Small workshops that cut wood, plastic and aluminium on CNC routers lose time and make mistakes when they change tools by hand. A router builder needs a carousel tool magazine with a pneumatic slide. It waits beside the work, moves in under the spindle, and the spindle swaps holders with its own drawbar. We expect to build 300 a year.

The holders are ISO 30 without drive slots, with a 50 mm flange and a 60 degree groove down to 44.3 mm. The spindle nose is 100 mm across and stops 11 mm above the groove's centre. The magazine bolts to the vertical face of a beam, 150 mm high, whose lower edge is 150 mm above the groove. The face takes four M8 screws on 140 x 60 mm, with at least 12 mm of adjustment each way along the travel.

The router supplies air at 6 bar (10 at most), 24 V and a servo motor: 2.4 N m, 3 kg, pilot 70 mm, four M6 on 90 mm, shaft 19 mm. The motor can control a load of up to 15 kg cm2 at its shaft. The air is dusty, without coolant.

| Need | Target or limit |
|---|---|
| Tools | 16, each up to 75 mm across and 1.5 kg |
| Length, with travel and tools | 1,000 mm |
| Depth, with tools | 450 mm before the face, 150 mm behind it under the beam |
| Height, without motor and tools | 360 mm |
| Withdrawn | nothing within 140 mm of the spindle axis |
| Side force on a clamped holder | 120 N at most |
| Height error of a held holder | 0.5 mm at most |
| Half a turn; one slide movement | 2 s; 1.5 s |
| Mass, without tools and motor | 30 kg |
| Life | 125,000 tool changes |
| After a crash | repaired in place in 10 minutes |
| Cost, parts and assembly | 1,500 euros |

---

**Sixteen tools around a spindle nose**

I start with the circle the tools sit on. Users will hang heavier tools than they are told to, so I size for 2 kg each, not 1.5: 32 kg in all.

Sixteen stations are 22.5 degrees apart. On a 225 mm radius, neighbours are 2 x 225 x sin 11.25° = 87.8 mm apart, which leaves 12.8 mm between 75 mm tools. The tools alone would allow a smaller circle, but the pockets would not. A pocket that wraps a 50 mm flange with springy arms comes out 64 mm wide, and it keeps that width to 61 mm behind the tool. There, at radius 164 mm, the wedge between neighbours is 2 x 164 x tan 11.25° = 65.2 mm wide. So 225 mm is about as small as it goes, and the pockets taper behind that point.

The nose comes down to 11 mm above the groove, below the top of any disc on the pockets that is thick enough to hold their screws. Its edge reaches to 225 - 50 = 175 mm from the carousel's axis. I make the disc 340 mm in diameter, which leaves 5 mm, and let separate forks reach out from under its rim.

Separate forks also answer the crash and the cost. A disc with milled pockets would be scrapped by one bad tool change. At 16 per magazine I need 4,800 forks a year, enough for an injection mould. I choose acetal, which is springy and slides well on steel. Each fork has a ridge that carries the holder by its groove, and a 49.5 mm seat that stays sprung on the 50 mm flange. The throat makes the flange spread each arm by 1.3 mm. I estimate 90 N to push a holder in and 1.1% strain at the arm roots, against the 1.2% I allow. That margin is thin, so the ribbed arm's strain has to be calculated before the mould is ordered.

Acetal creeps under a screw head, so each of the four M5 screws closes on a steel sleeve. The sleeve also stands 2.1 mm into the disc as a hollow dowel.

**Hanging and turning the carousel**

Disc, forks, hub, spindle and tools weigh about 38 kg. With eight tools on one side only, their centre is 144 mm off the axis: 157 N x 0.144 m = 23 N m of tilt. I could hang this on the gearbox's output shaft, but then every crash goes through the dearest bought unit. Instead two sealed 6008 bearings in a steel housing carry weight and tilt, and the gearbox is meant to give little but torque. Their centres are 29.5 mm apart, so the tilt loads each with about 770 N, against a rating of 17.8 kN.

A coupling above the bearings would be the usual drive. The stack of forks, disc, hub, housing and gearbox is already 313 mm high. The gearbox shaft overlaps the spindle by 36 mm; giving that up and adding a 20 mm stub for the coupling makes about 369 mm, over the limit. So the shaft plugs into a hollow, keyed spindle; how much tilt that passes to the gearbox is still to be worked out.

The full carousel has about 1.75 kg m2. Through 25:1 the motor would see 28 kg cm2, too much; through 50:1 it sees 7. A standard two-stage planetary gearbox gives 50:1 and is rated at 130 N m, while the motor can put about 110 N m into the disc. Reaching 30 rpm in 0.3 s takes about 18 N m.

A 54 mm hub drops the disc below the bearings. Without it the base plate would hang 41 mm below the beam's lower edge; with it the plate's edge is 162 mm above the groove.

**A slide with no room behind it**

Withdrawn, the outermost tool must be 140 mm from the spindle axis. With its 37.5 mm radius that needs 178 mm of travel. A standard 160 mm cylinder is too short, so I take 200 mm.

Full, with motor, about 53 kg moves. Starting to withdraw at 2.5 m/s2 takes 133 N, and pulling the fork off the clamped holder takes up to 120 N at the same moment: 253 N. Even on its stronger, pushing stroke a 25 mm cylinder gives 295 N at 6 bar. That leaves about 40 N for seals, guides and throttled exhaust air, too little to rely on. A 32 mm one with a 12 mm rod pulls 415 N and pushes 483 N.

The obvious place for it is behind the carriage, but size 25 guide blocks leave 40 mm there and the cylinder is 45 mm square. Fixed beside the carriage, it would need a base about 630 mm long. So the body rides on the carriage's edge and the rod is anchored to the base behind the carriage, through a floating joint. The base stays 330 mm long. The price is that hoses and leads move.

Two rails, 102 mm apart, carry one block each. The hanging 48 kg, motor and gearbox included, sits about 114 mm in front of them: 470 N x 0.114 m / 0.102 m = 525 N per block. With only eight tools, all in front, and the carriage's own weight it is about 600 N, against 26.5 kN. It also sits 82 mm to one side, and only the blocks' own length resists that. It makes 39 N m, or 48 N m with eight tools on the spindle's side, which must be checked against the blocks' moment rating. Two blocks per rail would be stiffer but need longer rails and base.

The carriage is an upright plate, a shelf and a gusset, all 20 mm 6061 aluminium, screwed together. The plates, disc and hub come to about 3.1 litres of metal; in steel they would add 16 kg and miss the mass limit. Milling from plate suits 300 a year and needs no tooling. Housing, spindle and hub are turned. The sensor bracket is cut and bent from sheet. Guides, bearings, gearbox, cylinder, valves and sensors are catalogue units.

An inductive sensor under the shelf sees a steel screw in the disc once a turn and sets zero. Reed switches report both ends of the slide.

**Putting it together**

Rails, blocks and rod bracket go on the base. Shelf and gusset are screwed to the upright plate, which then goes on the blocks, resting on a ledge that squares it. The cylinder follows. On the bench, the housing is set over the spindle, then come lower bearing, circlip, spacer, upper bearing and lock nut. This unit drops into the shelf and the gearbox into it. After the sensor, the disc with its forks and hub is screwed up from below.

**Check against the brief**

- Tools: met; 16, with 12.8 mm between 75 mm tools, sized for 2 kg.
- Spindle nose: met; 5 mm to the disc, 3.5 mm above the forks.
- Length: met, 895 mm of 1,000 with travel and tools.
- Depth: met; 408 mm of 450 before the face and 118 mm of 150 behind it.
- Height: met, 323 mm of 360. The base lies within the beam's face.
- Mounting: met; the slots give 15.5 mm each way, for 12 asked.
- Withdrawn clearance: met, 162 mm for 140.
- Motor load: met, 7 kg cm2 of 15. The adapter fits the motor's 70 mm pilot and 19 mm shaft.
- Mass: met, 23.1 kg of 30.
- Side force: to be tested; estimated 90 N.
- Height error: to be tested. I expect a fork to sink 0.1 to 0.3 mm as it creeps, and each 0.01 mm of play across the short bearing span becomes 0.08 mm at the tool. The guide blocks' tilt adds to this, 307 mm from the tool. Past 0.5 mm in all, the bearings must stand further apart or each rail needs a second block.
- Half a turn: to be tested; 1.3 s by calculation.
- Slide: to be tested; 0.8 s at 250 mm/s, plus starting and cushioning. The cushions must stop 1.7 J.
- Life: to be tested, mainly the fork arms.
- Crash repair: to be tested; four screws from below.
- Cost: not costed. Moulded forks, plain plates and catalogue units serve it, but quotes must be in before release.

Two weak spots remain. The gears do not lock themselves, so the servo must stay powered to hold a station. And there is no cover: the guides have seals, but the holders' tapers stand open to the dust. Both stay open: the magazine needs a cover, and I have yet to ask the router builder for a motor with a brake.

design.py (build123d, millimetres) builds the pieces and their assembly, and ends with product, the parts list, where each made piece names the folder of its shop programs. Its other words: bodies: what moves as one, the first standing still; joins: how the copies of a body hold; joints: a tree, each at 0 in the pose drawn; flexible: thin and springy; stops: copies that meet at the end of a range; couples: gears, screws, belts and cables; order: each copy with the way it comes from, and how far; show: about six seconds of the product at work; stands: false if it is held, hung or bolted down; mounted: what a wall, door or bench holds; part_of: the larger machine; carries: the load of its use; yearly: how many are made in a year; spec: the ratings, loads, sizes and flows of such a product; harnesses: wires and cables with their ends, holds and runs, cut to length. Part 1 of 2:

FILE: design.py
"""Carousel magazine for 16 ISO30 tool holders, on a pneumatic slide."""
from math import acos, asin, atan2, cos, degrees, dist, hypot, pi, radians, sin, tan

from build123d import *


# Screws, by thread size
PITCH = {3: 0.5, 4: 0.7, 5: 0.8, 6: 1, 8: 1.25, 10: 1.25}
CLEAR = {3: 3.4, 4: 4.5, 5: 5.5, 6: 6.6, 8: 9}
COUNTERBORE = {6: (11, 6.5), 8: (14, 8.5)}
CAP_HEAD = {3: (5.5, 2.5), 4: (7, 3), 5: (8.5, 4), 6: (10, 5), 8: (13, 6)}  # head, key
BUTTON_HEAD = {5: (9.5, 3), 6: (10.5, 4)}

# Fork: takes the routers' slotless ISO30 holder, flange 50 with a 60 degree groove down to 44.3 (DIN 69871)
# The seat is smaller than the flange, so the arms stay sprung on it, while the ridge carries the weight
STATIONS, TOOL_R, FIRST_STATION = 16, 225, -83.5
FORK_T, FORK_W, DRAFT = 15, 64, 1
FORK_ROOT, FORK_ROOT_W, FORK_TAPER, FORK_SHOULDER, FORK_TIP = -81, 56, 20, 15, 27
SEAT_D, RIDGE_D, RIDGE_LAND, RIDGE_FLANK = 49.5, 44.1, 3.4, 30
THROAT, NOSE_R, TIP_R, RIDGE_LEAD_IN, FLANGE_LEAD_IN = 42, 7, 3, 18, 10
RELIEF_W, RELIEF_X, RELIEF_FLARE = 12, -43, 7
FORK_ROWS, FORK_HOLE_Y = (-72, -62), 20
FORK_HOLES = [(x, side * FORK_HOLE_Y) for x in FORK_ROWS for side in (-1, 1)]
FORK_DIMPLES, DIMPLE_D, DIMPLE_DEEP = [(-26, 24.5), (-6, 28.5)], 2.5, 0.6
FORK_SKIN, FORK_WALL, SEAT_WALL, FORK_RIB, BOSS_D, HEAD_SINK, HEAD_ROOM = 3, 2.5, 1.8, 2, 11, 3, 14.5
LONG_RIBS = (8, FORK_HOLE_Y)
NOSE_POCKET = [(0, 25), (18, 27), (18, 28.5)]
POCKET_R, KNEE_R, FLOOR_R = 0.8, 3, 0.5  # no notches, as the arms flex at each tool change
# Steel sleeves in the bosses stand in seats in the disc as hollow dowels; each screw nips its boss, then closes on the sleeve
SLEEVE_D, SLEEVE_BORE, SLEEVE_L, SLEEVE_TIGHT, SLEEVE_SEAT_D, BOSS_NIP = 7, 5.3, 14, 0.15, 7.05, 0.1
SLEEVE_SEAT = HEAD_SINK + BOSS_NIP + SLEEVE_L - FORK_T

# Disc and hub
EDGE = 0.8
DISC_D, DISC_T, DISC_BORE = 340, 15, 60
WINDOWS, FIRST_WINDOW, WINDOW_IN, WINDOW_OUT = 6, -106.5, 77, 134
WINDOW_IN_W, WINDOW_SPAN, WINDOW_R = 39, 39, 13
TARGET_R, TARGET_ANGLES = 66, (-17, 95.5)  # two places for the home target, five stations apart
HUB_D, HUB_H = 98, 54
HUB_BORE, HUB_SPIGOT, HUB_PCD, HUB_SCREWS = 50, 6, 78, 6
FIT = 0.1  # comes off each spigot, with room for the anodising
DISC_Z = FORK_T
HUB_Z = DISC_Z + DISC_T

# Spindle and bearing housing
SPINDLE_Z, SPINDLE_FLANGE_T, RUNNING_GAP = HUB_Z + HUB_H, 13, 1
HOUSING_D, HOUSING_H, FLANGE_D, FLANGE_T, FLANGE_PCD = 96, 74, 126, 12, 110
HOUSING_Z = SPINDLE_Z + SPINDLE_FLANGE_T + RUNNING_GAP
# The nut clamps inner rings and spacer on the shoulder; lip and circlip hold the lower outer ring, and the upper one floats
BEARING_BORE, BEARING_D, BEARING_W, BEARING_EDGE, INNER_RING_D, SEAL_D = 40, 68, 15, 1, 48.4, 59.6  # ISO 15, 6008, sealed
LIP_T, LIP_D, SPACER_BORE, SPACER_H = 5, 61, 40.1, 14.5
CLIP_T, CLIP_W, CLIP_LUG, CLIP_GAP, GROOVE_D, GROOVE_W = 2.5, 6.1, 7.8, 9, 71, 2.65  # DIN 472, 68
GROOVE_H = LIP_T + BEARING_W - 0.1
JOURNAL_D, LEAD_IN_D, LEAD_IN, SHOULDER_D, SPINDLE_SPIGOT = 40.01, 39.4, 1.2, 47, 5  # journal ground to k5
NUT_D, NUT_H, NUT_PITCH, THREAD_D, UNDERCUT_D, UNDERCUT_W = 58, 11, 1.5, 39.9, 37.6, 3  # M40 x 1.5, its crests skimmed to 6g so that the bearings slip over
KEYED_L, KEYWAY_W, KEYWAY_TO, SPINDLE_RELIEF_D = 45, 5.97, 13.8, 30  # keyed hub 22, DIN 6885, keyway 6 P9 as the drive reverses
BEARING_ZS = [HOUSING_Z + LIP_T + k * (BEARING_W + SPACER_H) for k in (0, 1)]
NUT_Z = BEARING_ZS[1] + BEARING_W
SHOULDER_H, JOURNAL_H, SPINDLE_H = BEARING_ZS[0] - SPINDLE_Z, NUT_Z - 1 - SPINDLE_Z, NUT_Z + NUT_H + 1.5 - SPINDLE_Z

# Gearbox: output "planetary square 90", input "servo 80"
GEARBOX_Z = HOUSING_Z + HOUSING_H
GEARBOX_SQ, GEARBOX_CORNER_D, GEARBOX_FLANGE_T, GEARBOX_PCD = 90, 121, 12, 100
NECK_D, NECK_H, CASE_H, ADAPTER_H, FLARE_FROM, FLARE_TO = 87, 29, 81, 60, 21, 34
GEARBOX_SPIGOT_D, GEARBOX_SPIGOT, SHAFT_D, SHAFT_L, KEY_W = 80, 10, 22, 48, 6
RECESS_DEEP = GEARBOX_Z - NUT_Z - 1  # the spigot's recess goes on down as room for the lock nut's socket
MOTOR_PILOT, MOTOR_PCD, MOTOR_SHAFT, MOTOR_SHAFT_L = 70, 90, 19, 42
PLUG_D, PLUG_T, PLUG_X, PLUG_H = 10, 5, 29, 42
WELL_R, WELL_DEEP, WELL_ANGLES = 39, 14, (22, 66, 112, 202, 292)
CLAMP_SCREW_X = 16
KEY_SLANT = degrees(atan2(PLUG_X, GEARBOX_SQ / 2) - asin(CLAMP_SCREW_X / hypot(PLUG_X, GEARBOX_SQ / 2)))
MOTOR_Z = GEARBOX_Z + CASE_H + ADAPTER_H
# Ratio 10 x 5: a full disc is 7 kg cm2 at the servo, whose torque is limited to its rated 2.4 N m
STAGES, PLANETS, BACKLASH = ((0.7, 108, 12), (1, 72, 18)), 3, 0.04  # module, ring's and sun's teeth
CARRIER_D, CARRIER_T, GEAR_W, PIN_D = 66, 10, 16, 12
STAGE_H, STAGE_RATIOS = CARRIER_T + GEAR_W, [1 + ring / sun for _, ring, sun in STAGES]
RATIO = STAGE_RATIOS[0] * STAGE_RATIOS[1]

# Carriage: upright plate, shelf and gusset
PLATE_T, PLATE_W = 20, 130
SHELF_TOP = GEARBOX_Z - FLANGE_T
SHELF_Z, SHELF_LEFT, SHELF_R, SHELF_BACK_R, SHELF_BORE = SHELF_TOP - PLATE_T, -64, 18, 40, HOUSING_D + FIT
CARRIAGE_Y, CARRIAGE_H = PLATE_W / 2, 183
GUSSET_H, GUSSET_NOSE, GUSSET_TOP = 138, 35, 8
SHELF_SCREW_XS, GUSSET_SCREW_YS, GUSSET_SCREW_HS, FRAME_THREAD = (30, 66, 102), (-45, 30), (35, 105), 16
SHELF_DOWEL_XS, DOWEL_L, DOWEL_OUT, DOWEL_SLIP_D, DOWEL_DEEP = (10, 120), 20, 9, 6.02, 12  # pressed into the upright plate
CHAIN_SCREW_HS = (145, 170)  # M5 in the left edge, for the end bracket of the router's cable chain

# Guides: "rail 25" and "square block 25"
SLIDE_Z, RAIL_SPAN, STROKE = 235, 102, 200
RAIL_L, RAIL_W, RAIL_H, RAIL_WAIST, RAIL_PITCH, RAIL_FIRST, RAIL_SINK = 330, 23, 22, 16.6, 60, -143, 9
CAP_D, CAP_T, CAP_TIGHT = 11, 2.5, 0.2
BLOCK_X, BLOCK_H, BLOCK_W, BLOCK_L, BLOCK_STEEL, BLOCK_GAP, BLOCK_HOLES, NIPPLE_H = 82, 40, 48, 84, 58, 5.5, 35, 30
RAIL_XS = range(RAIL_FIRST, RAIL_L // 2, RAIL_PITCH)
RAIL_SIDES = (-RAIL_SPAN / 2, RAIL_SPAN / 2)

# Base plate: sunk slots for M8 screws with washers into the machine, and two dowel holes
BASE_X, BASE_Y = 168, CARRIAGE_Y + PLATE_T + BLOCK_H
LEDGE_H, LEDGE_W, LEDGE_L = 2, 6, 110  # datum edges: the base's under the lower rail, the carriage's on the lower block
SLOT_TRAVEL, SLOT_SINK_W, SLOT_SINK = 31, 16.5, 10
SLOTS = [(x, y) for x in (-70, 70) for y in (-30, 30)]
DOWEL_D, DOWELS = 6, [(-31, -28), (31, 28)]

# Cylinder: 32 bore, front face and length to ISO 15552, rod M10 x 1.25, ports G1/8
# Its throttles are set to 250 mm/s, at which the cushions stop the full magazine with 1.7 J
MOUNT_T, MOUNT_H, MOUNT_W, MOUNT_SINK, MOUNT_SCREW_IN, MOUNT_SCREW_HS = 8, 76, 59, 4, 7, (-30, -15, 15, 30)
CYL_X, CYL_Y = PLATE_W + MOUNT_T, 100.5
CYL_BORE, CYL_SQ, CYL_CAP, CYL_L, CYL_HOLES, TUBE_D, LOBE_D = 32, 45, 28, 94 + STROKE, 32.5, 37, 11
COLLAR_D, COLLAR_L, ROD_D, ROD_OUT, ROD_THREAD, PORT_D, PORT_PITCH, PORT_DEEP = 30, 18, 12, 26, 22, 9.73, 0.907, 8.5
JOINT_X, JOINT_L, JOINT_STUD, JOINT_SOCKET = CYL_X - ROD_OUT - 12, 34, 26, 12
ANCHOR_X, ANCHOR_W, ANCHOR_H, ANCHOR_CORNER, ANCHOR_SCREWS = 45, 44, 36, 8, (-13, 13)
ROD_H, PORTS = BASE_Y - CYL_Y, (CYL_CAP / 2, CYL_L - CYL_CAP / 2)
PORT_Y, PORT_SEAL_T, ELBOW_H, ELBOW_L = CYL_Y - CYL_SQ / 2, 1, 11.5, 22
REED_L, REED_T, REED_W, CLAMP_JAW = 26, 8, 12, 4
REED_XS = [CYL_X + (CYL_L + end * STROKE) / 2 for end in (-1, 1)]  # over the piston's magnet at each end of the stroke

# Home sensor and its bracket
SENSOR_SQ, SENSOR_L, SENSOR_Z, SENSOR_GAP, SENSOR_HOLES, SENSOR_HOLE_H, SENSOR_SINK = 18, 36, 65, 1.5, 10, 25, 3.5
SENSOR_X, SENSOR_Y = TARGET_R * cos(radians(TARGET_ANGLES[0])), TARGET_R * sin(radians(TARGET_ANGLES[0]))
BRACKET_T, BRACKET_R, BRACKET_W, BRACKET_LEG, BRACKET_FOOT, BRACKET_HOLE_X = 3, 6, 22, 58, 26, 18
TIE_SLOT, TIE_DROPS = (6, 3.2), (20, 38)
BRACKET_X, BRACKET_DROP = SENSOR_X + SENSOR_SQ / 2, SHELF_Z - SENSOR_Z - SENSOR_HOLE_H

# The sensors' leads are coiled for delivery
HOME_COIL_R, HOME_COIL_TOP, HOME_COIL_PITCH, HOME_COIL_TURNS = 30, 123, 4.5, 4
REED_COIL_R, REED_COIL_X, REED_COIL_PITCH, REED_COIL_TURNS = 31, 338, 7.2, 4

# Hole patterns that two pieces share
RAIL_HOLES = [(x, y) for y in RAIL_SIDES for x in RAIL_XS]
ANCHOR_HOLES = [(ANCHOR_X - BASE_X, y) for y in ANCHOR_SCREWS]
BLOCK_SCREWS = [(BLOCK_X + i * BLOCK_HOLES / 2, SLIDE_Z - SHELF_Z + y + j * BLOCK_HOLES / 2) for y in RAIL_SIDES for i in (-1, 1) for j in (-1, 1)]
BACK_SCREWS = [(x, PLATE_T / 2) for x in SHELF_SCREW_XS] + [(BLOCK_X, PLATE_T + h) for h in GUSSET_SCREW_HS]
SHELF_DOWELS = [(x, PLATE_T / 2) for x in SHELF_DOWEL_XS]
UNDER_SCREWS = [(BLOCK_X, y) for y in GUSSET_SCREW_YS]
BRACKET_SCREWS = [(BRACKET_X + BRACKET_HOLE_X, SENSOR_Y + k * SENSOR_HOLES / 2) for k in (-1, 1)]
MOUNT_SCREWS = [(CARRIAGE_Y + MOUNT_SCREW_IN - CYL_Y, h) for h in MOUNT_SCREW_HS]
CYL_SCREWS = [(i * CYL_HOLES / 2, j * CYL_HOLES / 2) for i in (-1, 1) for j in (-1, 1)]
FORK_PLACES = [Rot(Z=FIRST_STATION + k * 360 / STATIONS) * Pos(TOOL_R, 0) for k in range(STATIONS)]
FORK_SCREWS = [place * Pos(hole) for place in FORK_PLACES for hole in FORK_HOLES]
TARGET_HOLES = [Rot(Z=angle) * Pos(TARGET_R, 0) for angle in TARGET_ANGLES]
HUB_HOLES = PolarLocations(HUB_PCD / 2, HUB_SCREWS).locations
FLANGE_HOLES = PolarLocations(FLANGE_PCD / 2, 4).locations
GEARBOX_HOLES = PolarLocations(GEARBOX_PCD / 2, 4, 45).locations
RAIL_THREAD, FLANGE_THREAD, GEARBOX_THREAD, MOUNT_THREAD, BRACKET_THREAD = 14, 14, 8, 13, 10

UP, DOWN = (Align.CENTER, Align.CENTER, Align.MIN), (Align.CENTER, Align.CENTER, Align.MAX)


def tap_drill(size, depth):
    """Diameter and depth of the drilled hole under a blind thread."""
    return round(size - PITCH[size], 1), depth + 2 * PITCH[size]


def tapped_hole(size, depth):
    core, deep = tap_drill(size, depth)
    Cylinder(size / 2, depth, align=DOWN, mode=Mode.SUBTRACT)
    Cylinder(core / 2, deep, align=DOWN, mode=Mode.SUBTRACT)


def sunk_hole(size):
    CounterBoreHole(CLEAR[size] / 2, COUNTERBORE[size][0] / 2, COUNTERBORE[size][1])


def rims(part):
    """The edges of the lowest and the highest face."""
    faces = part.faces().filter_by(Plane.XY).sort_by(Axis.Z)
    return faces[0].edges() + faces[-1].edges()


# ---------------------------------------------------------------- made pieces

def base_outline():
    with BuildSketch() as outline:
        Rectangle(RAIL_L, PLATE_W)
    return outline.sketch


def make_base_plate():
    with BuildPart() as base:
        extrude(base_outline(), -PLATE_T)
        chamfer(base.edges().group_by(Axis.Z)[0], EDGE)
        with Locations((-RAIL_L / 2, -PLATE_W / 2)):
            Box(RAIL_L, (PLATE_W - RAIL_SPAN - RAIL_W) / 2, LEDGE_H, align=Align.MIN)
        with Locations(RAIL_HOLES):  # rail bed 25
            tapped_hole(6, RAIL_THREAD)
        for width, depth in ((SLOT_SINK_W, SLOT_SINK), (CLEAR[8], PLATE_T)):
            with BuildSketch(), Locations(SLOTS):
                SlotCenterToCenter(SLOT_TRAVEL, width)
            extrude(amount=-depth, mode=Mode.SUBTRACT)
        with Locations(DOWELS):
            Hole(DOWEL_D / 2)
        with Locations([Location((x, y, -PLATE_T), (180, 0, 0)) for x, y in ANCHOR_HOLES]):
            sunk_hole(8)
    return base.part


def carriage_outline():
    with BuildSketch() as outline:
        Rectangle(PLATE_W, CARRIAGE_H, align=Align.MIN)
    return outline.sketch


def carriage_ledge():
    with BuildSketch() as outline, Locations((PLATE_W / 2, SLIDE_Z - SHELF_Z + RAIL_SIDES[0] + BLOCK_W / 2)):
        Rectangle(LEDGE_L, LEDGE_W, align=(Align.CENTER, Align.MIN))
    return outline.sketch


def make_carriage_plate():
    with BuildPart() as plate:
        extrude(carriage_outline(), -PLATE_T)
        chamfer(rims(plate), EDGE)
        extrude(carriage_ledge(), -PLATE_T - LEDGE_H)
        with Locations(SHELF_DOWELS):
            Hole(DOWEL_D / 2)
        with Locations(BLOCK_SCREWS):  # square block 25 table
            sunk_hole(6)
        with Locations([Location((x, y, -PLATE_T), (180, 0, 0)) for x, y in BACK_SCREWS]):
            sunk_hole(8)
        with Locations([Location((PLATE_W, SLIDE_Z - SHELF_Z + h, -MOUNT_SCREW_IN), (0, 90, 0)) for h in MOUNT_SCREW_HS]):
            tapped_hole(5, MOUNT_THREAD)
        with Locations([Location((0, h, -PLATE_T / 2), (0, -90, 0)) for h in CHAIN_SCREW_HS]):
            tapped_hole(5, MOUNT_THREAD)
    return plate.part


def shelf_outline():
    with BuildSketch() as outline:
        with Locations((SHELF_LEFT, 0)):
            Rectangle(PLATE_W - SHELF_LEFT, PLATE_W, align=(Align.MIN, Align.CENTER))
        fillet(outline.vertices().group_by(Axis.X)[0].sort_by(Axis.Y)[0], SHELF_R)
        fillet(outline.vertices().group_by(Axis.X)[0].sort_by(Axis.Y)[-1], SHELF_BACK_R)
    return outline.sketch


def make_shelf():
    with BuildPart() as shelf:
        extrude(shelf_outline(), -PLATE_T)
        Hole(SHELF_BORE / 2)
        chamfer(rims(shelf), EDGE)
        with Locations(FLANGE_HOLES):
            tapped_hole(6, FLANGE_THREAD)
        with Locations([Location((x, y, -PLATE_T), (180, 0, 0)) for x, y in UNDER_SCREWS]):
            sunk_hole(8)
        with Locations([Location((x, y, -PLATE_T), (180, 0, 0)) for x, y in BRACKET_SCREWS]):
            tapped_hole(4, BRACKET_THREAD)
        with Locations([Location((x, CARRIAGE_Y, -PLATE_T / 2), (-90, 0, 0)) for x in SHELF_SCREW_XS]):
            tapped_hole(8, FRAME_THREAD)
        with Locations([Location((x, CARRIAGE_Y, -PLATE_T / 2), (-90, 0, 0)) for x in SHELF_DOWEL_XS]):
            Hole(DOWEL_SLIP_D / 2, DOWEL_DEEP)
    return shelf.part


def gusset_outline():
    with BuildSketch() as outline:
        Polygon((-CARRIAGE_Y, 0), (CARRIAGE_Y, 0), (CARRIAGE_Y, GUSSET_H), (CARRIAGE_Y - GUSSET_TOP, GUSSET_H), (-CARRIAGE_Y, GUSSET_NOSE), align=None)
    return outline.sketch


def make_gusset():
    with BuildPart() as gusset:
        extrude(gusset_outline(), -PLATE_T)
        chamfer(rims(gusset), EDGE)
        with Locations([Location((y, 0, -PLATE_T / 2), (90, 0, 0)) for y in GUSSET_SCREW_YS]):
            tapped_hole(8, FRAME_THREAD)
        with Locations([Location((CARRIAGE_Y, h, -PLATE_T / 2), (0, 90, 0)) for h in GUSSET_SCREW_HS]):
            tapped_hole(8, FRAME_THREAD)
    return gusset.part


def cylinder_plate_outline():
    with BuildSketch() as outline:
        with Locations((CARRIAGE_Y - CYL_Y, 0)):
            RectangleRounded(MOUNT_W, MOUNT_H, 3, align=(Align.MIN, Align.CENTER))
    return outline.sketch


def make_cylinder_plate():
    with BuildPart() as plate:
        extrude(cylinder_plate_outline(), -MOUNT_T)
        Hole(COLLAR_D / 2)  # ISO mounting 32
        chamfer(rims(plate), EDGE)
        with Locations(MOUNT_SCREWS):
            Hole(CLEAR[5] / 2)
        with Locations([Location((x, y, -MOUNT_T), (180, 0, 0)) for x, y in CYL_SCREWS]):
            CounterBoreHole(CLEAR[6] / 2, COUNTERBORE[6][0] / 2, MOUNT_SINK)
    return plate.part


def rod_bracket_outline():
    with BuildSketch() as outline:
        with Locations((ROD_H, 0)):
            Rectangle(ANCHOR_H, ANCHOR_W, align=(Align.MAX, Align.CENTER))
        fillet(outline.vertices().group_by(Axis.X)[0], ANCHOR_CORNER)
    return outline.sketch


def make_rod_bracket():
    with BuildPart() as bracket:
        extrude(rod_bracket_outline(), -PLATE_T)
        chamfer(rims(bracket), EDGE)
        Hole(10 / 2)  # rod end M10 x 1.25
        with Locations([Location((ROD_H, y, -PLATE_T / 2), (0, 90, 0)) for y in ANCHOR_SCREWS]):
            tapped_hole(8, FRAME_THREAD)
    return bracket.part


def window_outline():
    corner = Vector(WINDOW_OUT, 0).rotate(Axis.Z, WINDOW_SPAN / 2)
    with BuildSketch() as outline:
        with BuildLine():
            rim = ThreePointArc((corner.X, -corner.Y), (WINDOW_OUT, 0), corner)
            Polyline(rim @ 1, (WINDOW_IN, WINDOW_IN_W / 2), (WINDOW_IN, -WINDOW_IN_W / 2), rim @ 0)
        make_face()
        fillet(outline.vertices(), WINDOW_R)
    return outline.sketch


def make_disc():
    with BuildPart() as disc:
        with BuildSketch():
            Circle(DISC_D / 2)
            Circle(DISC_BORE / 2, mode=Mode.SUBTRACT)
            with PolarLocations(0, WINDOWS, FIRST_WINDOW):
                add(window_outline(), mode=Mode.SUBTRACT)
        extrude(amount=-DISC_T)
        chamfer(rims(disc), EDGE)
        with Locations(FORK_SCREWS):  # tapped M5
            Hole(5 / 2)
            with Locations((0, 0, -DISC_T)):
                Cylinder(SLEEVE_SEAT_D / 2, SLEEVE_SEAT, align=UP, mode=Mode.SUBTRACT)
        with Locations(TARGET_HOLES):  # tapped M6
            Hole(6 / 2)
        with Locations(HUB_HOLES):
            Hole(CLEAR[8] / 2)
    return disc.part


def make_hub():
    with BuildPart() as hub:
        Cylinder(HUB_D / 2, HUB_H, align=UP)
        chamfer(rims(hub), EDGE)
        Cylinder((DISC_BORE - FIT) / 2, HUB_SPIGOT, align=DOWN)
        Hole(HUB_BORE / 2)
        ends = hub.edges().filter_by(GeomType.CIRCLE).group_by(Axis.Z)
        chamfer(ends[0] + ends[-1].sort_by(SortBy.RADIUS)[:1], EDGE)
        with Locations(HUB_HOLES):
            Hole(CLEAR[8] / 2)
    return hub.part


def make_spindle():
    with BuildPart() as spindle:
        Cylinder(HOUSING_D / 2, SPINDLE_FLANGE_T, align=UP)
        chamfer(rims(spindle), EDGE)
        Cylinder((HUB_BORE - FIT) / 2, SPINDLE_SPIGOT, align=DOWN)
        chamfer(spindle.edges().sort_by(Axis.Z)[0], EDGE)
        Cylinder(SHOULDER_D / 2, SHOULDER_H, align=UP)
        with Locations((0, 0, JOURNAL_H - LEAD_IN)):
            Cylinder(JOURNAL_D / 2, JOURNAL_H - LEAD_IN - SHOULDER_H - UNDERCUT_W, align=DOWN)  # shaft seat 6008
            Cone(JOURNAL_D / 2, LEAD_IN_D / 2, LEAD_IN, align=UP)
        Cylinder(UNDERCUT_D / 2, SPINDLE_H, align=UP)
        with Locations((0, 0, SPINDLE_H)):
            Cylinder(THREAD_D / 2, SPINDLE_H - JOURNAL_H - UNDERCUT_W, align=DOWN)  # thread for the lock nut
        chamfer(spindle.edges().sort_by(Axis.Z)[-1], NUT_PITCH)
        Hole(SHAFT_D / 2)
        chamfer(spindle.edges().group_by(Axis.Z)[-1].sort_by(SortBy.RADIUS)[0], EDGE)
        with Locations((0, 0, SPINDLE_H - KEYED_L)):
            Cylinder(SPINDLE_RELIEF_D / 2, SPINDLE_H, align=DOWN, mode=Mode.SUBTRACT)
            Box(KEYWAY_TO, KEYWAY_W, KEYED_L, align=(Align.MIN, Align.CENTER, Align.MIN), mode=Mode.SUBTRACT)
        with Locations(HUB_HOLES):  # tapped M8
            Hole(8 / 2)
    return spindle.part


def make_bearing_housing():
    with BuildPart() as housing:
        with Locations((0, 0, HOUSING_H)):
            Cylinder(FLANGE_D / 2, FLANGE_T, align=DOWN)
        chamfer(rims(housing), EDGE)
        Cylinder(HOUSING_D / 2, HOUSING_H, align=UP)
        chamfer(housing.edges().sort_by(Axis.Z)[0], EDGE)
        Hole(LIP_D / 2)
        # planetary square 90 mount, then housing seat 6008
        for d, mouth, floor in ((GEARBOX_SPIGOT_D, HOUSING_H, HOUSING_H - RECESS_DEEP), (BEARING_D, HOUSING_H - RECESS_DEEP, LIP_T)):
            with Locations((0, 0, mouth)):
                Hole(d / 2, mouth - floor)
            chamfer(housing.edges().filter_by(GeomType.CIRCLE).sort_by_distance((d / 2, 0, mouth))[0], EDGE)
        with Locations((0, 0, GROOVE_H)):
            Cylinder(GROOVE_D / 2, GROOVE_W, align=UP, mode=Mode.SUBTRACT)
        with Locations((0, 0, HOUSING_H)):
            with Locations(FLANGE_HOLES):
                Hole(CLEAR[6] / 2)
            with Locations(GEARBOX_HOLES):
                tapped_hole(6, GEARBOX_THREAD)
    return housing.part


def make_bearing_spacer():
    return make_ring(SHOULDER_D, SPACER_BORE, SPACER_H)


def fork_jaw(lead_in):
    """One arm's gripping edge, from the back of the seat round the nose to the lead-in."""
    reach = RIDGE_D / 2 + NOSE_R
    wrap = degrees(acos((THROAT / 2 + NOSE_R) / reach))
    with BuildLine() as jaw:
        seat = CenterArc((0, 0), RIDGE_D / 2, 180, -90 - wrap)
        nose = JernArc(seat @ 1, seat % 1, NOSE_R, wrap + lead_in)
        PolarLine(nose @ 1, FORK_TIP - (nose @ 1).X, lead_in, length_mode=LengthMode.HORIZONTAL)
    return jaw.wire()


def fork_relief(wall=0):
    """The flared slot between the arms."""
    with BuildSketch() as slot:
        with BuildLine():
            end = CenterArc((RELIEF_X, 0), RELIEF_W / 2 + wall, 90 + RELIEF_FLARE, 180 - 2 * RELIEF_FLARE)
            Polyline(end @ 1, end @ 1 - end % 1 * RELIEF_X, end @ 0 + end % 0 * RELIEF_X, end @ 0)
        make_face()
    return slot.sketch


def fork_cores():
    """The pockets that keep the walls even, open below; the ribs run from the heel through the bosses to the seat."""
    inner, back = FORK_W / 2 - FORK_WALL, FORK_ROOT + FORK_WALL
    with BuildPart() as cores:
        with BuildSketch() as pockets:
            Polygon((back, 0), (0, 0), *NOSE_POCKET, (FORK_SHOULDER - 1, inner),
                    (FORK_ROOT + FORK_TAPER, inner), (back, FORK_ROOT_W / 2 - FORK_WALL + 0.4), align=None)
            with Locations([(0, y) for y in LONG_RIBS]):
                Rectangle(-FORK_ROOT, FORK_RIB, align=(Align.MAX, Align.CENTER), mode=Mode.SUBTRACT)
            with Locations((FORK_ROWS[0], FORK_HOLE_Y)):  # the rear boss is joined to the heel
                Rectangle(BOSS_D, BOSS_D / 2, align=(Align.MAX, Align.CENTER), mode=Mode.SUBTRACT)
            mirror(about=Plane.XZ)
            with Locations((FORK_ROWS[1], 0)):
                Rectangle(FORK_RIB, FORK_W, mode=Mode.SUBTRACT)
            with Locations(FORK_HOLES):
                Circle(BOSS_D / 2, mode=Mode.SUBTRACT)
            Circle(SEAT_D / 2 + SEAT_WALL, mode=Mode.SUBTRACT)
            add(fork_relief(FORK_WALL), mode=Mode.SUBTRACT)
            corners = pockets.vertices()
            knees = corners.filter_by(lambda v: v.X > -SEAT_D / 2).sort_by(lambda v: abs(v.Y))[:2]  # where the slot's walls meet the seat's
            fillet(corners - knees, POCKET_R)
            fillet([pockets.vertices().sort_by_distance(knee)[0] for knee in knees], KNEE_R)
        for core in extrude(amount=FORK_T - FORK_SKIN, dir=(0, 0, 1), mode=Mode.PRIVATE).solids():
            core = core.draft(core.faces().filter_by(Plane.XY, reverse=True), Plane.XY, DRAFT)
            add(core.fillet(FLOOR_R, core.faces().sort_by(Axis.Z)[-1].edges()))
        with BuildSketch(), Locations((sum(FORK_ROWS) / 2, 0)), GridLocations(0, 2 * FORK_HOLE_Y, 1, 2):  # the screws' heads are sunk
            SlotCenterToCenter(FORK_ROWS[1] - FORK_ROWS[0], HEAD_ROOM)
        for room in extrude(amount=HEAD_SINK, taper=DRAFT, mode=Mode.PRIVATE).solids():
            add(room.fillet(POCKET_R, room.faces().sort_by(Axis.Z)[-1].edges()))
    return cores.part


def make_fork():
    jaw, parting = fork_jaw(RIDGE_LEAD_IN), Plane.XY.offset(FORK_T / 2)
    flank, lean = tan(radians(RIDGE_FLANK)), tan(radians(DRAFT))
    with BuildPart() as fork:
        with BuildSketch(parting) as outline:
            with BuildLine():
                add(jaw)
                Polyline(jaw @ 1, (FORK_SHOULDER, FORK_W / 2), (FORK_ROOT + FORK_TAPER, FORK_W / 2), (FORK_ROOT, FORK_ROOT_W / 2), (FORK_ROOT, 0), jaw @ 0)
            make_face()
            fillet(outline.vertices().filter_by(lambda v: v.Y > SEAT_D / 2), TIP_R)
            mirror(about=Plane.XZ)
            add(fork_relief(), mode=Mode.SUBTRACT)
        extrude(amount=FORK_T / 2, taper=DRAFT)
        with BuildSketch(Plane.XZ), Locations((-RIDGE_D / 2, (FORK_T + RIDGE_LAND) / 2)):  # room for the flange above the ridge
            step = (SEAT_D - RIDGE_D) / 2
            Polygon((1, -flank), (1, FORK_T), (-step - FORK_T * lean, FORK_T), (-step, step * flank), align=None)
        room = sweep(path=fork_jaw(FLANGE_LEAD_IN), mode=Mode.PRIVATE)
        add([room, room.mirror(Plane.XZ)], mode=Mode.SUBTRACT)
        mirror(about=parting)
        add(fork_cores(), mode=Mode.SUBTRACT)
        with Locations(FORK_HOLES):
            Hole((SLEEVE_D - SLEEVE_TIGHT) / 2)
        with Locations([(x, side * y, FORK_T) for x, y in FORK_DIMPLES for side in (-1, 1)]):
            Hole(DIMPLE_D / 2, DIMPLE_DEEP)
    return fork.part


def make_sensor_bracket():
    with BuildPart() as bracket:
        with BuildSketch(Plane.XZ) as section:
            Polygon((0, 0), (0, -BRACKET_LEG), (BRACKET_T, -BRACKET_LEG), (BRACKET_T, -BRACKET_T), (BRACKET_FOOT, -BRACKET_T), (BRACKET_FOOT, 0), align=None)
            fillet(section.vertices().sort_by_distance((BRACKET_T, -BRACKET_T))[0], BRACKET_R)
            fillet(section.vertices().sort_by_distance((0, 0))[0], BRACKET_R + BRACKET_T)
        extrude(amount=BRACKET_W / 2, both=True)
        with Locations((BRACKET_HOLE_X, 0)), GridLocations(0, SENSOR_HOLES, 1, 2):
            Hole(CLEAR[4] / 2)
        with Locations(Location((0, 0, -BRACKET_DROP), (0, 90, 0))), GridLocations(0, SENSOR_HOLES, 1, 2):
            Hole(CLEAR[3] / 2)
        with BuildSketch(Plane.YZ), Locations([(0, -drop) for drop in TIE_DROPS]):
            SlotOverall(*TIE_SLOT)
        extrude(amount=BRACKET_T, mode=Mode.SUBTRACT)
    return bracket.part


# ---------------------------------------------------------------- bought units

def rail_section(play=0):
    w, n, h = RAIL_W / 2 + play, RAIL_WAIST / 2 + play, RAIL_H + play
    with BuildSketch() as section:
        Polygon((0, 0), (w, 0), (w, 10), (n, 13), (n, 15), (w, 17.5), (w, h - 1), (w - 1, h), (0, h), align=None)
        mirror(about=Plane.YZ)
    return section.sketch


def make_rail():
    with BuildPart() as rail:
        extrude(Plane.YZ * rail_section(), RAIL_L / 2, both=True)
        with Locations([(x, 0, RAIL_H) for x in RAIL_XS]):
            CounterBoreHole(3.5, CAP_D / 2, RAIL_SINK)
    return rail.part


def make_guide_block():
    with BuildPart() as block:
        with Locations((0, 0, BLOCK_GAP)):
            Box(BLOCK_STEEL, BLOCK_W, BLOCK_H - BLOCK_GAP, align=UP)
            Box(BLOCK_L, BLOCK_W - 1.5, BLOCK_H - BLOCK_GAP - 2, align=UP)  # return caps and seals
        extrude(Plane.YZ * rail_section(0.15), BLOCK_L, both=True, mode=Mode.SUBTRACT)
        with Locations((0, 0, BLOCK_H)), GridLocations(BLOCK_HOLES, BLOCK_HOLES, 2, 2):
            Hole(3, 8)
        with Locations(Location((BLOCK_L / 2, 0, NIPPLE_H), (0, 90, 0))):
            Hole(3, 7)
    return block.part


def make_grease_nipple():  # DIN 71412 A, M6
    with BuildPart() as nipple:
        with BuildSketch(Plane.XZ):
            Polygon((0, -5.5), (3, -5.5), (3, 4), (2.3, 6), (3.25, 7.5), (3.25, 8.5), (2, 10.5), (0, 10.5), align=None)
        revolve()
        add(make_hexagon(7, 3))
    return nipple.part


def gear_outline(module, teeth, addendum=1, dedendum=1.25, thinning=BACKLASH / 2):
    """Involute teeth of 20 degrees, the first on +x."""
    pitch = module * teeth / 2
    base, root, tip = pitch * cos(radians(20)), pitch - dedendum * module, pitch + addendum * module

    def flank(r, side, tooth=0):
        involute = lambda at: tan(acos(base / max(at, base))) - acos(base / max(at, base))
        half = (pi * module / 2 - thinning) / 2 / pitch + involute(pitch) - involute(r)
        return Vector(r, 0).rotate(Axis.Z, side * degrees(half) + tooth * 360 / teeth)

    foot = max(base + 0.1 * module, root + 0.2 * module)
    with BuildLine() as tooth:
        for side in (-1, 1):
            Line(flank(root, side), flank(foot, side))
            ThreePointArc(flank(foot, side), flank(pitch + 0.1 * module, side), flank(tip, side))
        Line(flank(tip, -1), flank(tip, 1))
        Line(flank(root, 1), flank(root, -1, 1))
    with BuildSketch() as outline:
        make_face([edge.rotate(Axis.Z, k * 360 / teeth) for k in range(teeth) for edge in tooth.edges()])
    return outline.sketch


def gearbox_square():
    with BuildSketch() as square:
        Rectangle(GEARBOX_SQ, GEARBOX_SQ)
        Circle(GEARBOX_CORNER_D / 2, mode=Mode.INTERSECT)
    return square.sketch


def make_gearbox_case():
    with BuildPart() as case:
        with Locations((0, 0, NECK_H)):
            Cylinder(GEARBOX_SQ / 2 - 0.1, CASE_H - NECK_H, align=UP)
        chamfer(rims(case), 0.6)
        Cylinder(NECK_D / 2, NECK_H, align=UP)
        extrude(gearbox_square(), GEARBOX_FLANGE_T)
        Cylinder(GEARBOX_SPIGOT_D / 2 - 0.02, GEARBOX_SPIGOT, align=DOWN)
        Hole(SHAFT_D / 2 + 0.05)
        Cylinder(SHAFT_D + 0.05, NECK_H, align=UP, mode=Mode.SUBTRACT)  # output bearing
        for k, (module, ring, _) in enumerate(STAGES):  # ring gears
            extrude(Pos(Z=CASE_H - k * STAGE_H) * gear_outline(module, ring, 1.25, 0.8, -BACKLASH / 2), -STAGE_H, mode=Mode.SUBTRACT)
        with Locations(GEARBOX_HOLES):
            Hole(CLEAR[6] / 2)
    return case.part


def make_gearbox_adapter():
    r, corner = GEARBOX_SQ / 2 - 0.1, GEARBOX_CORNER_D / 2 + 1
    with BuildPart() as adapter:
        with BuildSketch(Plane.XZ):
            Polygon((0, 0), (r - 0.6, 0), (r, 0.6), (r, FLARE_FROM), (corner, FLARE_TO), (corner, ADAPTER_H), (0, ADAPTER_H), align=None)
        revolve()
        extrude(gearbox_square(), ADAPTER_H, mode=Mode.INTERSECT)
        Hole(20.05, 12)
        with Locations((0, 0, ADAPTER_H)):  # servo 80 input
            CounterBoreHole(15.05, MOTOR_PILOT / 2, 24)
            with PolarLocations(MOTOR_PCD / 2, 4, 45):
                Hole(3, 14)
        with Locations([Rot(Z=angle) * Pos(WELL_R, 0, ADAPTER_H - WELL_DEEP) for angle in WELL_ANGLES]):  # the adapter's own screws
            Cylinder(4.75, WELL_DEEP, align=UP, mode=Mode.SUBTRACT)
            add(make_cap_screw(4, 8))
        with Locations(Location((PLUG_X, -GEARBOX_SQ / 2, PLUG_H), (90, 0, 0))):
            Hole(PLUG_D / 2, PLUG_T)
            with Locations(Rot(Y=KEY_SLANT)):  # the key's way, in line with the clamp's screw
                Hole(3.25, GEARBOX_SQ / 2)
    return adapter.part


def make_gearbox_plug():
    with BuildPart() as plug:
        add(make_plug(PLUG_D, PLUG_T))
        add(make_hexagon(4, -3), mode=Mode.SUBTRACT)
    return plug.part


def make_gearbox_input():
    """The slit clamp for the motor's shaft, with the first sun; z = 0 is the motor's seat."""
    with BuildPart() as clamp:
        with Locations((0, 0, -11)):
            Cylinder(23, 12, align=DOWN)
            Cylinder(15, ADAPTER_H - 11, align=DOWN)
            Box(23, 1.5, 12, align=(Align.MIN, Align.CENTER, Align.MAX), mode=Mode.SUBTRACT)
        with Locations((0, 0, -ADAPTER_H)):
            Cylinder(20, 12, align=UP)  # input bearing
        extrude(Pos(Z=-ADAPTER_H) * sun_outline(*STAGES[0]), -GEAR_W)
        Hole(MOTOR_SHAFT / 2, MOTOR_SHAFT_L)
        with Locations(Location((CLAMP_SCREW_X, -7, PLUG_H - ADAPTER_H), (90, 0, 0))):
            Cylinder(4.75, 16, align=UP, mode=Mode.SUBTRACT)
            add(make_cap_screw(5, 16))
    return clamp.part


def sun_outline(module, ring, sun):
    """Turned to mesh with a planet on +x."""
    return Rot(Z=((ring - sun) // 2 + 1) * 180 / sun) * gear_outline(module, sun)


def planet_pins(module, ring, sun):
    return PolarLocations(module * (ring + sun) / 4, PLANETS).locations


def planet_carrier(stage):
    with BuildPart() as carrier:
        Cylinder(CARRIER_D / 2, CARRIER_T, align=UP)
        with Locations(planet_pins(*stage)):
            Cylinder(PIN_D / 2 - 0.02, STAGE_H - 0.1, align=UP)
    return carrier.part


def make_gearbox_planet(module, ring, sun):
    with BuildPart() as planet:
        extrude(gear_outline(module, (ring - sun) // 2), GEAR_W - 0.1)
        Hole(PIN_D / 2)
    return planet.part


def make_gearbox_carrier():  # the first stage's carrier with the second sun
    with BuildPart() as carrier:
        add(planet_carrier(STAGES[0]))
        extrude(sun_outline(*STAGES[1]), -GEAR_W)
    return carrier.part


def make_gearbox_shaft():  # keyed shaft 22, with its key
    with BuildPart() as shaft:
        Cylinder(SHAFT_D / 2 - 0.01, SHAFT_L, align=DOWN)
        chamfer(shaft.edges().sort_by(Axis.Z)[0], 1)
        Cylinder(SHAFT_D, NECK_H + 0.1, align=UP)
        with Locations((0, 0, NECK_H)):
            add(planet_carrier(STAGES[1]))
        with BuildSketch(Plane.YZ), Locations((0, -SHAFT_L + 20)):
            SlotOverall(32, KEY_W, rotation=90)
        extrude(amount=KEYWAY_TO - 0.3)
        with Locations((0, 0, -SHAFT_L)):  # M8: the shaft is drawn in and pushed out by it, through the hollow hub
            Cylinder(4, 16, align=UP, mode=Mode.SUBTRACT)
    return shaft.part


def make_cylinder_caps():
    """Both end caps on their four tie rods; z = 0 is the front face, and the ports look to -x."""
    with BuildPart() as caps:
        with Locations([(0, 0, z) for z in PORTS]):
            Box(CYL_SQ, CYL_SQ, CYL_CAP)
        chamfer(caps.edges().filter_by(Axis.Z), 1)
        Cylinder(COLLAR_D / 2 - 0.05, COLLAR_L, align=DOWN)  # ISO cylinder front 32
        Hole(ROD_D / 2 + 0.05, CYL_CAP)
        with Locations((0, 0, CYL_L / 2)):
            Cylinder(8, CYL_L - 16, mode=Mode.SUBTRACT)  # cushion chambers
            with Locations(CYL_SCREWS):
                Cylinder(3, CYL_L - 2 * CYL_CAP)
        with Locations((0, 0, 0), (0, 0, CYL_L)), Locations(CYL_SCREWS):
            Hole(3, 16)
        with Locations([Location((-CYL_SQ / 2, 0, z), (0, -90, 0)) for z in PORTS]):
            CounterBoreHole(2, PORT_D / 2, PORT_DEEP, CYL_SQ / 2)
        with Locations([Location((-CYL_SQ / 2, -11, z), (0, -90, 0)) for z in (PORTS[0] + 6, PORTS[1] - 6)]):  # cushion needles
            Hole(3.5, 2)
            Cylinder(2.8, 2, align=DOWN)
            Hole(1.2, 1.5)
    return caps.part


def make_cylinder_barrel():
    with BuildPart() as barrel:
        with BuildSketch():
            Circle(TUBE_D / 2)
            for corner in CYL_SCREWS[:2]:
                SlotCenterPoint((0, 0), corner, LOBE_D - 3)
            with Locations(CYL_SCREWS):
                Circle(LOBE_D / 2)
                Circle(3.1, mode=Mode.SUBTRACT)
            Circle(CYL_BORE / 2, mode=Mode.SUBTRACT)
        extrude(amount=CYL_L - 2 * CYL_CAP)
    return barrel.part


def make_cylinder_rod():
    """Drawn in; z = 0 is the front cap's face."""
    with BuildPart() as rod:
        with Locations((0, 0, CYL_CAP - CYL_L)):
            Cylinder(CYL_BORE / 2 - 0.05, CYL_L - 2 * CYL_CAP - STROKE, align=UP)  # piston
            Cylinder(ROD_D / 2, CYL_L - CYL_CAP + ROD_OUT, align=UP)
        with Locations((0, 0, ROD_OUT)):
            with GridLocations(0, 20, 1, 2):
                Box(ROD_D, 10, 6, align=DOWN, mode=Mode.SUBTRACT)  # spanner flats
            Cylinder(5, ROD_THREAD, align=UP)
    return rod.part


def make_floating_joint():
    with BuildPart() as joint:
        with Locations((0, 0, JOINT_L)):
            Cylinder(12, JOINT_L - JOINT_SOCKET, align=DOWN)
            chamfer(rims(joint), 1.5)
            Cylinder(5, JOINT_STUD, align=UP)
        add(make_nut(10, 17, JOINT_SOCKET))
    return joint.part


def make_flow_control():
    """Banjo throttle, G1/8 male; its push-in socket for 6 mm tube looks to +y."""
    with BuildPart() as valve:
        Cylinder(PORT_D / 2, 6.5, align=DOWN)
        add(make_hexagon(13, 4))
        Cylinder(6.4, 19, align=UP)
        Cylinder(2.5, 26, align=UP)
        with Locations((0, 0, 19)):
            add(make_hexagon(9, 3))
        with Locations((0, 0, 25)):
            Cylinder(4.5, 5, align=UP)
            with PolarLocations(4.6, 16):
                Cylinder(0.5, 5, align=UP, mode=Mode.SUBTRACT)
        with Locations(Location((0, ELBOW_L, ELBOW_H), (-90, 0, 0))):
            Cylinder(4.5, ELBOW_L, align=DOWN)
            Cylinder(6, 1.5, align=DOWN)  # release collar
            with Locations((0, 0, -3)):
                Cylinder(5.75, 12, align=DOWN)
            CounterBoreHole(1.5, 3, 15, ELBOW_L)
        Hole(2, 14)
    return valve.part


def make_reed_switch():
    with BuildPart() as switch:
        with Locations((-TUBE_D / 2 - REED_T / 2, 0)):
            Box(REED_T, REED_W, REED_L)
        chamfer(switch.edges().group_by(Axis.X)[0], 1)
    return switch.part


def make_switch_clamp():
    """Straddles the barrel's lower front lobe, where a set screw locks it, and holds the switch on the tube."""
    face, lobe = -TUBE_D / 2 - REED_T, -CYL_HOLES / 2
    under = lobe - LOBE_D / 2 - CLAMP_JAW
    with BuildPart() as clamp:
        with BuildSketch() as section:
            Polygon((face - 2, under), (lobe + 4, under), (lobe + 4, under + CLAMP_JAW), (lobe, under + CLAMP_JAW), (lobe, -REED_W / 2), (face, -REED_W / 2),
                    (face, REED_W / 2), (face + 4, REED_W / 2), (face + 4, REED_W / 2 + 2), (face - 2, REED_W / 2 + 2), align=None)
            fillet(section.vertices().group_by(Axis.X)[0], 3)
            with Locations((lobe, lobe)):
                Circle(LOBE_D / 2, mode=Mode.SUBTRACT)
            Circle(TUBE_D / 2, mode=Mode.SUBTRACT)
        extrude(amount=6, both=True)
        with Locations(Location((lobe, under, 0), (90, 0, 0))):
            Hole(2, CLAMP_JAW + 1)
    return clamp.part


def make_home_sensor():
    with BuildPart() as sensor:
        Box(SENSOR_SQ, SENSOR_SQ, SENSOR_L, align=UP)
        fillet(sensor.edges().filter_by(Axis.Z), 0.6)
        with Locations((3 - SENSOR_SQ / 2, -SENSOR_SQ / 2, SENSOR_L - 6)):
            Box(3, 0.6, 9, mode=Mode.SUBTRACT)  # lamp window
        with Locations(Location((-SENSOR_SQ / 2, 0, SENSOR_HOLE_H), (0, -90, 0))), GridLocations(0, SENSOR_HOLES, 1, 2):
            CounterBoreHole(CLEAR[3] / 2, 2.9, SENSOR_SINK)
    return sensor.part


def make_bearing_outer_ring():  # with both seals
    with BuildPart() as ring:
        Cylinder(BEARING_D / 2, BEARING_W, align=UP)
        chamfer(ring.edges().filter_by(GeomType.CIRCLE), BEARING_EDGE)
        Hole(INNER_RING_D / 2 + 0.05)
        for z, width in ((0, 1), (BEARING_W / 2, 10.5), (BEARING_W, 1)):
            with Locations((0, 0, z)):
                Cylinder(SEAL_D / 2, width, mode=Mode.SUBTRACT)
    return ring.part


def make_bearing_inner_ring():  # with balls and cage
    with BuildPart() as ring:
        Cylinder(INNER_RING_D / 2, BEARING_W, align=UP)
        with Locations((0, 0, BEARING_W / 2)):
            Cylinder(SEAL_D / 2 - 0.05, 10)
        Hole(BEARING_BORE / 2)
        chamfer(ring.edges().filter_by(GeomType.CIRCLE).group_by(SortBy.RADIUS)[0], BEARING_EDGE)
    return ring.part


def make_circlip():  # sprung into its groove
    with BuildPart() as clip:
        with BuildSketch():
            Circle(GROOVE_D / 2)
            with Locations((0, -1.2)):
                Circle(GROOVE_D / 2 - CLIP_W + 1.2, mode=Mode.SUBTRACT)
            with Locations((0, -GROOVE_D / 2)):
                RectangleRounded(CLIP_GAP + 14, 2 * CLIP_LUG, 2)
                Rectangle(CLIP_GAP, GROOVE_D, mode=Mode.SUBTRACT)
            with Locations((0, CLIP_LUG - 3 - GROOVE_D / 2)), GridLocations(CLIP_GAP + 7, 0, 2, 1):
                Circle(1.5, mode=Mode.SUBTRACT)
            Circle(GROOVE_D / 2, mode=Mode.INTERSECT)
        extrude(amount=CLIP_T)
    return clip.part


def make_lock_nut():  # tightened to 50 N m from above with a slot socket
    with BuildPart() as nut:
        add(make_ring(NUT_D, BEARING_BORE, NUT_H))
        add(make_ring(NUT_D, INNER_RING_D - 0.5, 1), mode=Mode.SUBTRACT)
        with PolarLocations(NUT_D / 2, 4):
            Box(5, 6, NUT_H, align=UP, mode=Mode.SUBTRACT)
    return nut.part


# ---------------------------------------------------------------- standard parts

def make_ring(outside, bore, height):
    with BuildPart() as ring:
        Cylinder(outside / 2, height, align=UP)
        Hole(bore / 2)
    return ring.part


def make_plug(d, height):
    with BuildPart() as plug:
        Cylinder(d / 2, height, align=DOWN)
    return plug.part


def make_hexagon(flats, height):
    with BuildPart() as prism:
        with BuildSketch():
            RegularPolygon(flats / 2, 6, major_radius=False)
        extrude(amount=height)
    return prism.part


def make_nut(size, flats, height):
    with BuildPart() as nut:
        add(make_hexagon(flats, height))
        Hole(size / 2)
    return nut.part


def make_cap_screw(size, length):  # ISO 4762
    head, key = CAP_HEAD[size]
    with BuildPart() as screw:
        Cylinder(head / 2, size, align=UP)
        Cylinder(size / 2, length, align=DOWN)
        chamfer(rims(screw), size / 10)
        with Locations((0, 0, size / 2)):
            add(make_hexagon(key, size), mode=Mode.SUBTRACT)
    return screw.part


def make_button_screw(size, length):  # ISO 7380
    head, key = BUTTON_HEAD[size]
    with BuildPart() as screw:
        Cylinder(head / 2, 0.55 * size, align=UP)
        fillet(screw.edges().sort_by(Axis.Z)[-1], 0.4 * size)
        Cylinder(size / 2, length, align=DOWN)
        with Locations((0, 0, size / 5)):
            add(make_hexagon(key, size), mode=Mode.SUBTRACT)
    return screw.part


def make_dowel():  # ISO 2338
    with BuildPart() as dowel:
        Cylinder(DOWEL_D / 2, DOWEL_L, align=UP)
        chamfer(rims(dowel), DOWEL_D / 10)
    return dowel.part


def make_set_screw():  # ISO 4026 M4 x 4
    with BuildPart() as screw:
        Cylinder(2, 4, align=DOWN)
        with Locations((0, 0, -1.5)):
            add(make_hexagon(2, 1.5), mode=Mode.SUBTRACT)
    return screw.part


def make_target_bolt():  # ISO 4017 M6 x 40
    with BuildPart() as bolt:
        add(make_hexagon(10, 4))
        Cylinder(3, 40, align=DOWN)
    return bolt.part


# ---------------------------------------------------------------- assembly

def facing(way, x, y, z):
    """A place whose z axis looks that way."""
    return Location((x, y, z), {"front": (90, 0, 0), "back": (-90, 0, 0), "right": (90, 90, 0), "left": (90, -90, 180), "down": (180, 0, 0)}[way])

if __name__ == "__main__":
    on_base = facing("front", BASE_X, BASE_Y, SLIDE_Z)
    on_carriage = facing("front", 0, CARRIAGE_Y, SHELF_Z)
    on_shelf = Pos(0, 0, SHELF_TOP)
    on_mount = facing("right", CYL_X, CYL_Y, SLIDE_Z)
    from_behind = facing("down", 0, 0, COUNTERBORE[8][1] - PLATE_T)
    blocks = [on_base * Pos(BLOCK_X - BASE_X, y) for y in RAIL_SIDES]
    ports = [facing("front", CYL_X + x, PORT_Y, SLIDE_Z) for x in PORTS]
    flange_seats = [Pos(Z=GEARBOX_Z) * hole for hole in FLANGE_HOLES]
    gearbox_seats = [Pos(Z=GEARBOX_Z + GEARBOX_FLANGE_T) * hole for hole in GEARBOX_HOLES]
    fork, rail, block, nipple = make_fork(), make_rail(), make_guide_block(), make_grease_nipple()
    throttle, reed, clamp, rail_cap = make_flow_control(), make_reed_switch(), make_switch_clamp(), make_plug(CAP_D + CAP_TIGHT, CAP_T)
    inner_ring, outer_ring = make_bearing_inner_ring(), make_bearing_outer_ring()
    sleeve, dowel = make_ring(SLEEVE_D, SLEEVE_BORE, SLEEVE_L), make_dowel()
    m3x22, m4x10, m5x20, m6x20, m6x25, m8x25, m8x80 = (
        make_cap_screw(*size) for size in ((3, 22), (4, 10), (5, 20), (6, 20), (6, 25), (8, 25), (8, 80)))
    washer5, washer6, washer8 = make_ring(10, 5.3, 1), make_ring(12, 6.4, 1.6), make_ring(16, 8.4, 1.6)
    button5, button6, nut3, nut10 = make_button_screw(5, 25), make_button_screw(6, 16), make_nut(3, 5.5, 2.4), make_nut(10, 16, 5)
    first_planet, second_planet = (make_gearbox_planet(*stage) for stage in STAGES)
    assembly = Compound(children=[
        on_base * make_base_plate(),  # Base plate-1
        *[on_base * Pos(0, y) * rail for y in RAIL_SIDES],  # Rail
        *[on_base * Pos(x, y, RAIL_H - RAIL_SINK) * m6x25 for x, y in RAIL_HOLES],  # Rail screw
        *[on_base * Pos(x, y, RAIL_H) * rail_cap for x, y in RAIL_HOLES],  # Rail cap
        *[place * block for place in blocks],  # Guide block
        *[place * facing("right", BLOCK_L / 2, 0, NIPPLE_H) * nipple for place in blocks],  # Grease nipple
        facing("right", ANCHOR_X + PLATE_T / 2, CYL_Y, SLIDE_Z) * make_rod_bracket(),  # Rod bracket-1
        *[on_base * Pos(hole) * from_behind * m8x25 for hole in ANCHOR_HOLES],  # Rod bracket screw
        on_carriage * make_carriage_plate(),  # Carriage plate-1
        *[on_carriage * Pos(x, y, DOWEL_OUT - DOWEL_L) * dowel for x, y in SHELF_DOWELS],  # Shelf dowel
        on_shelf * make_shelf(),  # Shelf-1
        facing("right", BLOCK_X + PLATE_T / 2, 0, SHELF_TOP) * make_gusset(),  # Gusset-1
        *[on_carriage * Pos(x, y, -COUNTERBORE[6][1]) * m6x20 for x, y in BLOCK_SCREWS],  # Block screw
        *[on_carriage * Pos(hole) * from_behind * m8x25 for hole in BACK_SCREWS],  # Carriage screw
        *[on_shelf * Pos(hole) * from_behind * m8x25 for hole in UNDER_SCREWS],  # Gusset screw
        on_mount * make_cylinder_plate(),  # Cylinder plate-1
        *[on_mount * Pos(hole) * washer5 for hole in MOUNT_SCREWS],  # Plate washer
        *[on_mount * Pos(x, y, 1) * m5x20 for x, y in MOUNT_SCREWS],  # Plate screw
        *[on_mount * facing("down", x, y, MOUNT_SINK - MOUNT_T) * button6 for x, y in CYL_SCREWS],  # Cylinder screw
        on_mount * make_cylinder_caps(),  # Cylinder caps-1
        on_mount * Pos(Z=CYL_CAP) * make_cylinder_barrel(),  # Cylinder barrel-1
        facing("left", CYL_X, CYL_Y, SLIDE_Z) * make_cylinder_rod(),  # Cylinder rod-1
        facing("left", JOINT_X, CYL_Y, SLIDE_Z) * make_floating_joint(),  # Floating joint-1
        *[facing("right", x, CYL_Y, SLIDE_Z) * nut10 for x in (JOINT_X, ANCHOR_X + PLATE_T / 2)],  # Rod nut
        *[port * make_ring(13.5, 10, PORT_SEAL_T) for port in ports],  # Port seal
        *[port * Pos(Z=PORT_SEAL_T) * throttle for port in ports],  # Flow control
        *[facing("right", x, CYL_Y, SLIDE_Z) * reed for x in REED_XS],  # Reed switch
        *[facing("right", x, CYL_Y, SLIDE_Z) * clamp for x in REED_XS],  # Switch clamp
        *[facing("down", x, CYL_Y - CYL_HOLES / 2, SLIDE_Z - (CYL_HOLES + LOBE_D) / 2 - CLAMP_JAW) * make_set_screw() for x in REED_XS],  # Clamp screw
        Pos(Z=HOUSING_Z) * make_bearing_housing(),  # Bearing housing-1
        *[Pos(Z=z) * outer_ring for z in BEARING_ZS],  # Bearing outer ring
        *[Pos(Z=z) * inner_ring for z in BEARING_ZS],  # Bearing inner ring
        Pos(Z=BEARING_ZS[0] + BEARING_W) * make_bearing_spacer(),  # Bearing spacer-1
        Pos(Z=BEARING_ZS[0] + BEARING_W) * make_circlip(),  # Circlip-1
        Pos(Z=SPINDLE_Z) * make_spindle(),  # Spindle-1
        Pos(Z=NUT_Z) * make_lock_nut(),  # Lock nut-1
        *[seat * washer6 for seat in flange_seats],  # Housing washer
        *[seat * Pos(Z=1.6) * m6x25 for seat in flange_seats],  # Housing screw
        Pos(Z=GEARBOX_Z) * make_gearbox_case(),  # Gearbox case-1
        Pos(Z=GEARBOX_Z + CASE_H) * make_gearbox_adapter(),  # Gearbox adapter-1
        facing("front", PLUG_X, -GEARBOX_SQ / 2, GEARBOX_Z + CASE_H + PLUG_H) * make_gearbox_plug(),  # Gearbox plug-1
        Pos(Z=MOTOR_Z) * make_gearbox_input(),  # Gearbox input-1
        *[Pos(Z=GEARBOX_Z + CASE_H - GEAR_W) * pin * first_planet for pin in planet_pins(*STAGES[0])],  # Gearbox first planet
        Pos(Z=GEARBOX_Z + NECK_H + STAGE_H) * make_gearbox_carrier(),  # Gearbox carrier-1
        *[Pos(Z=GEARBOX_Z + NECK_H + CARRIER_T) * pin * second_planet for pin in planet_pins(*STAGES[1])],  # Gearbox second planet
        Pos(Z=GEARBOX_Z) * make_gearbox_shaft(),  # Gearbox shaft-1
        *[seat * washer6 for seat in gearbox_seats],  # Gearbox washer
        *[seat * Pos(Z=1.6) * m6x20 for seat in gearbox_seats],  # Gearbox screw
        Pos(Z=HUB_Z) * make_hub(),  # Hub-1
        Pos(Z=HUB_Z) * make_disc(),  # Disc-1
        *[hole * facing("down", 0, 0, DISC_Z) * washer8 for hole in HUB_HOLES],  # Hub washer
        *[hole * facing("down", 0, 0, DISC_Z - 1.6) * m8x80 for hole in HUB_HOLES],  # Hub screw
        *[place * fork for place in FORK_PLACES],  # Fork
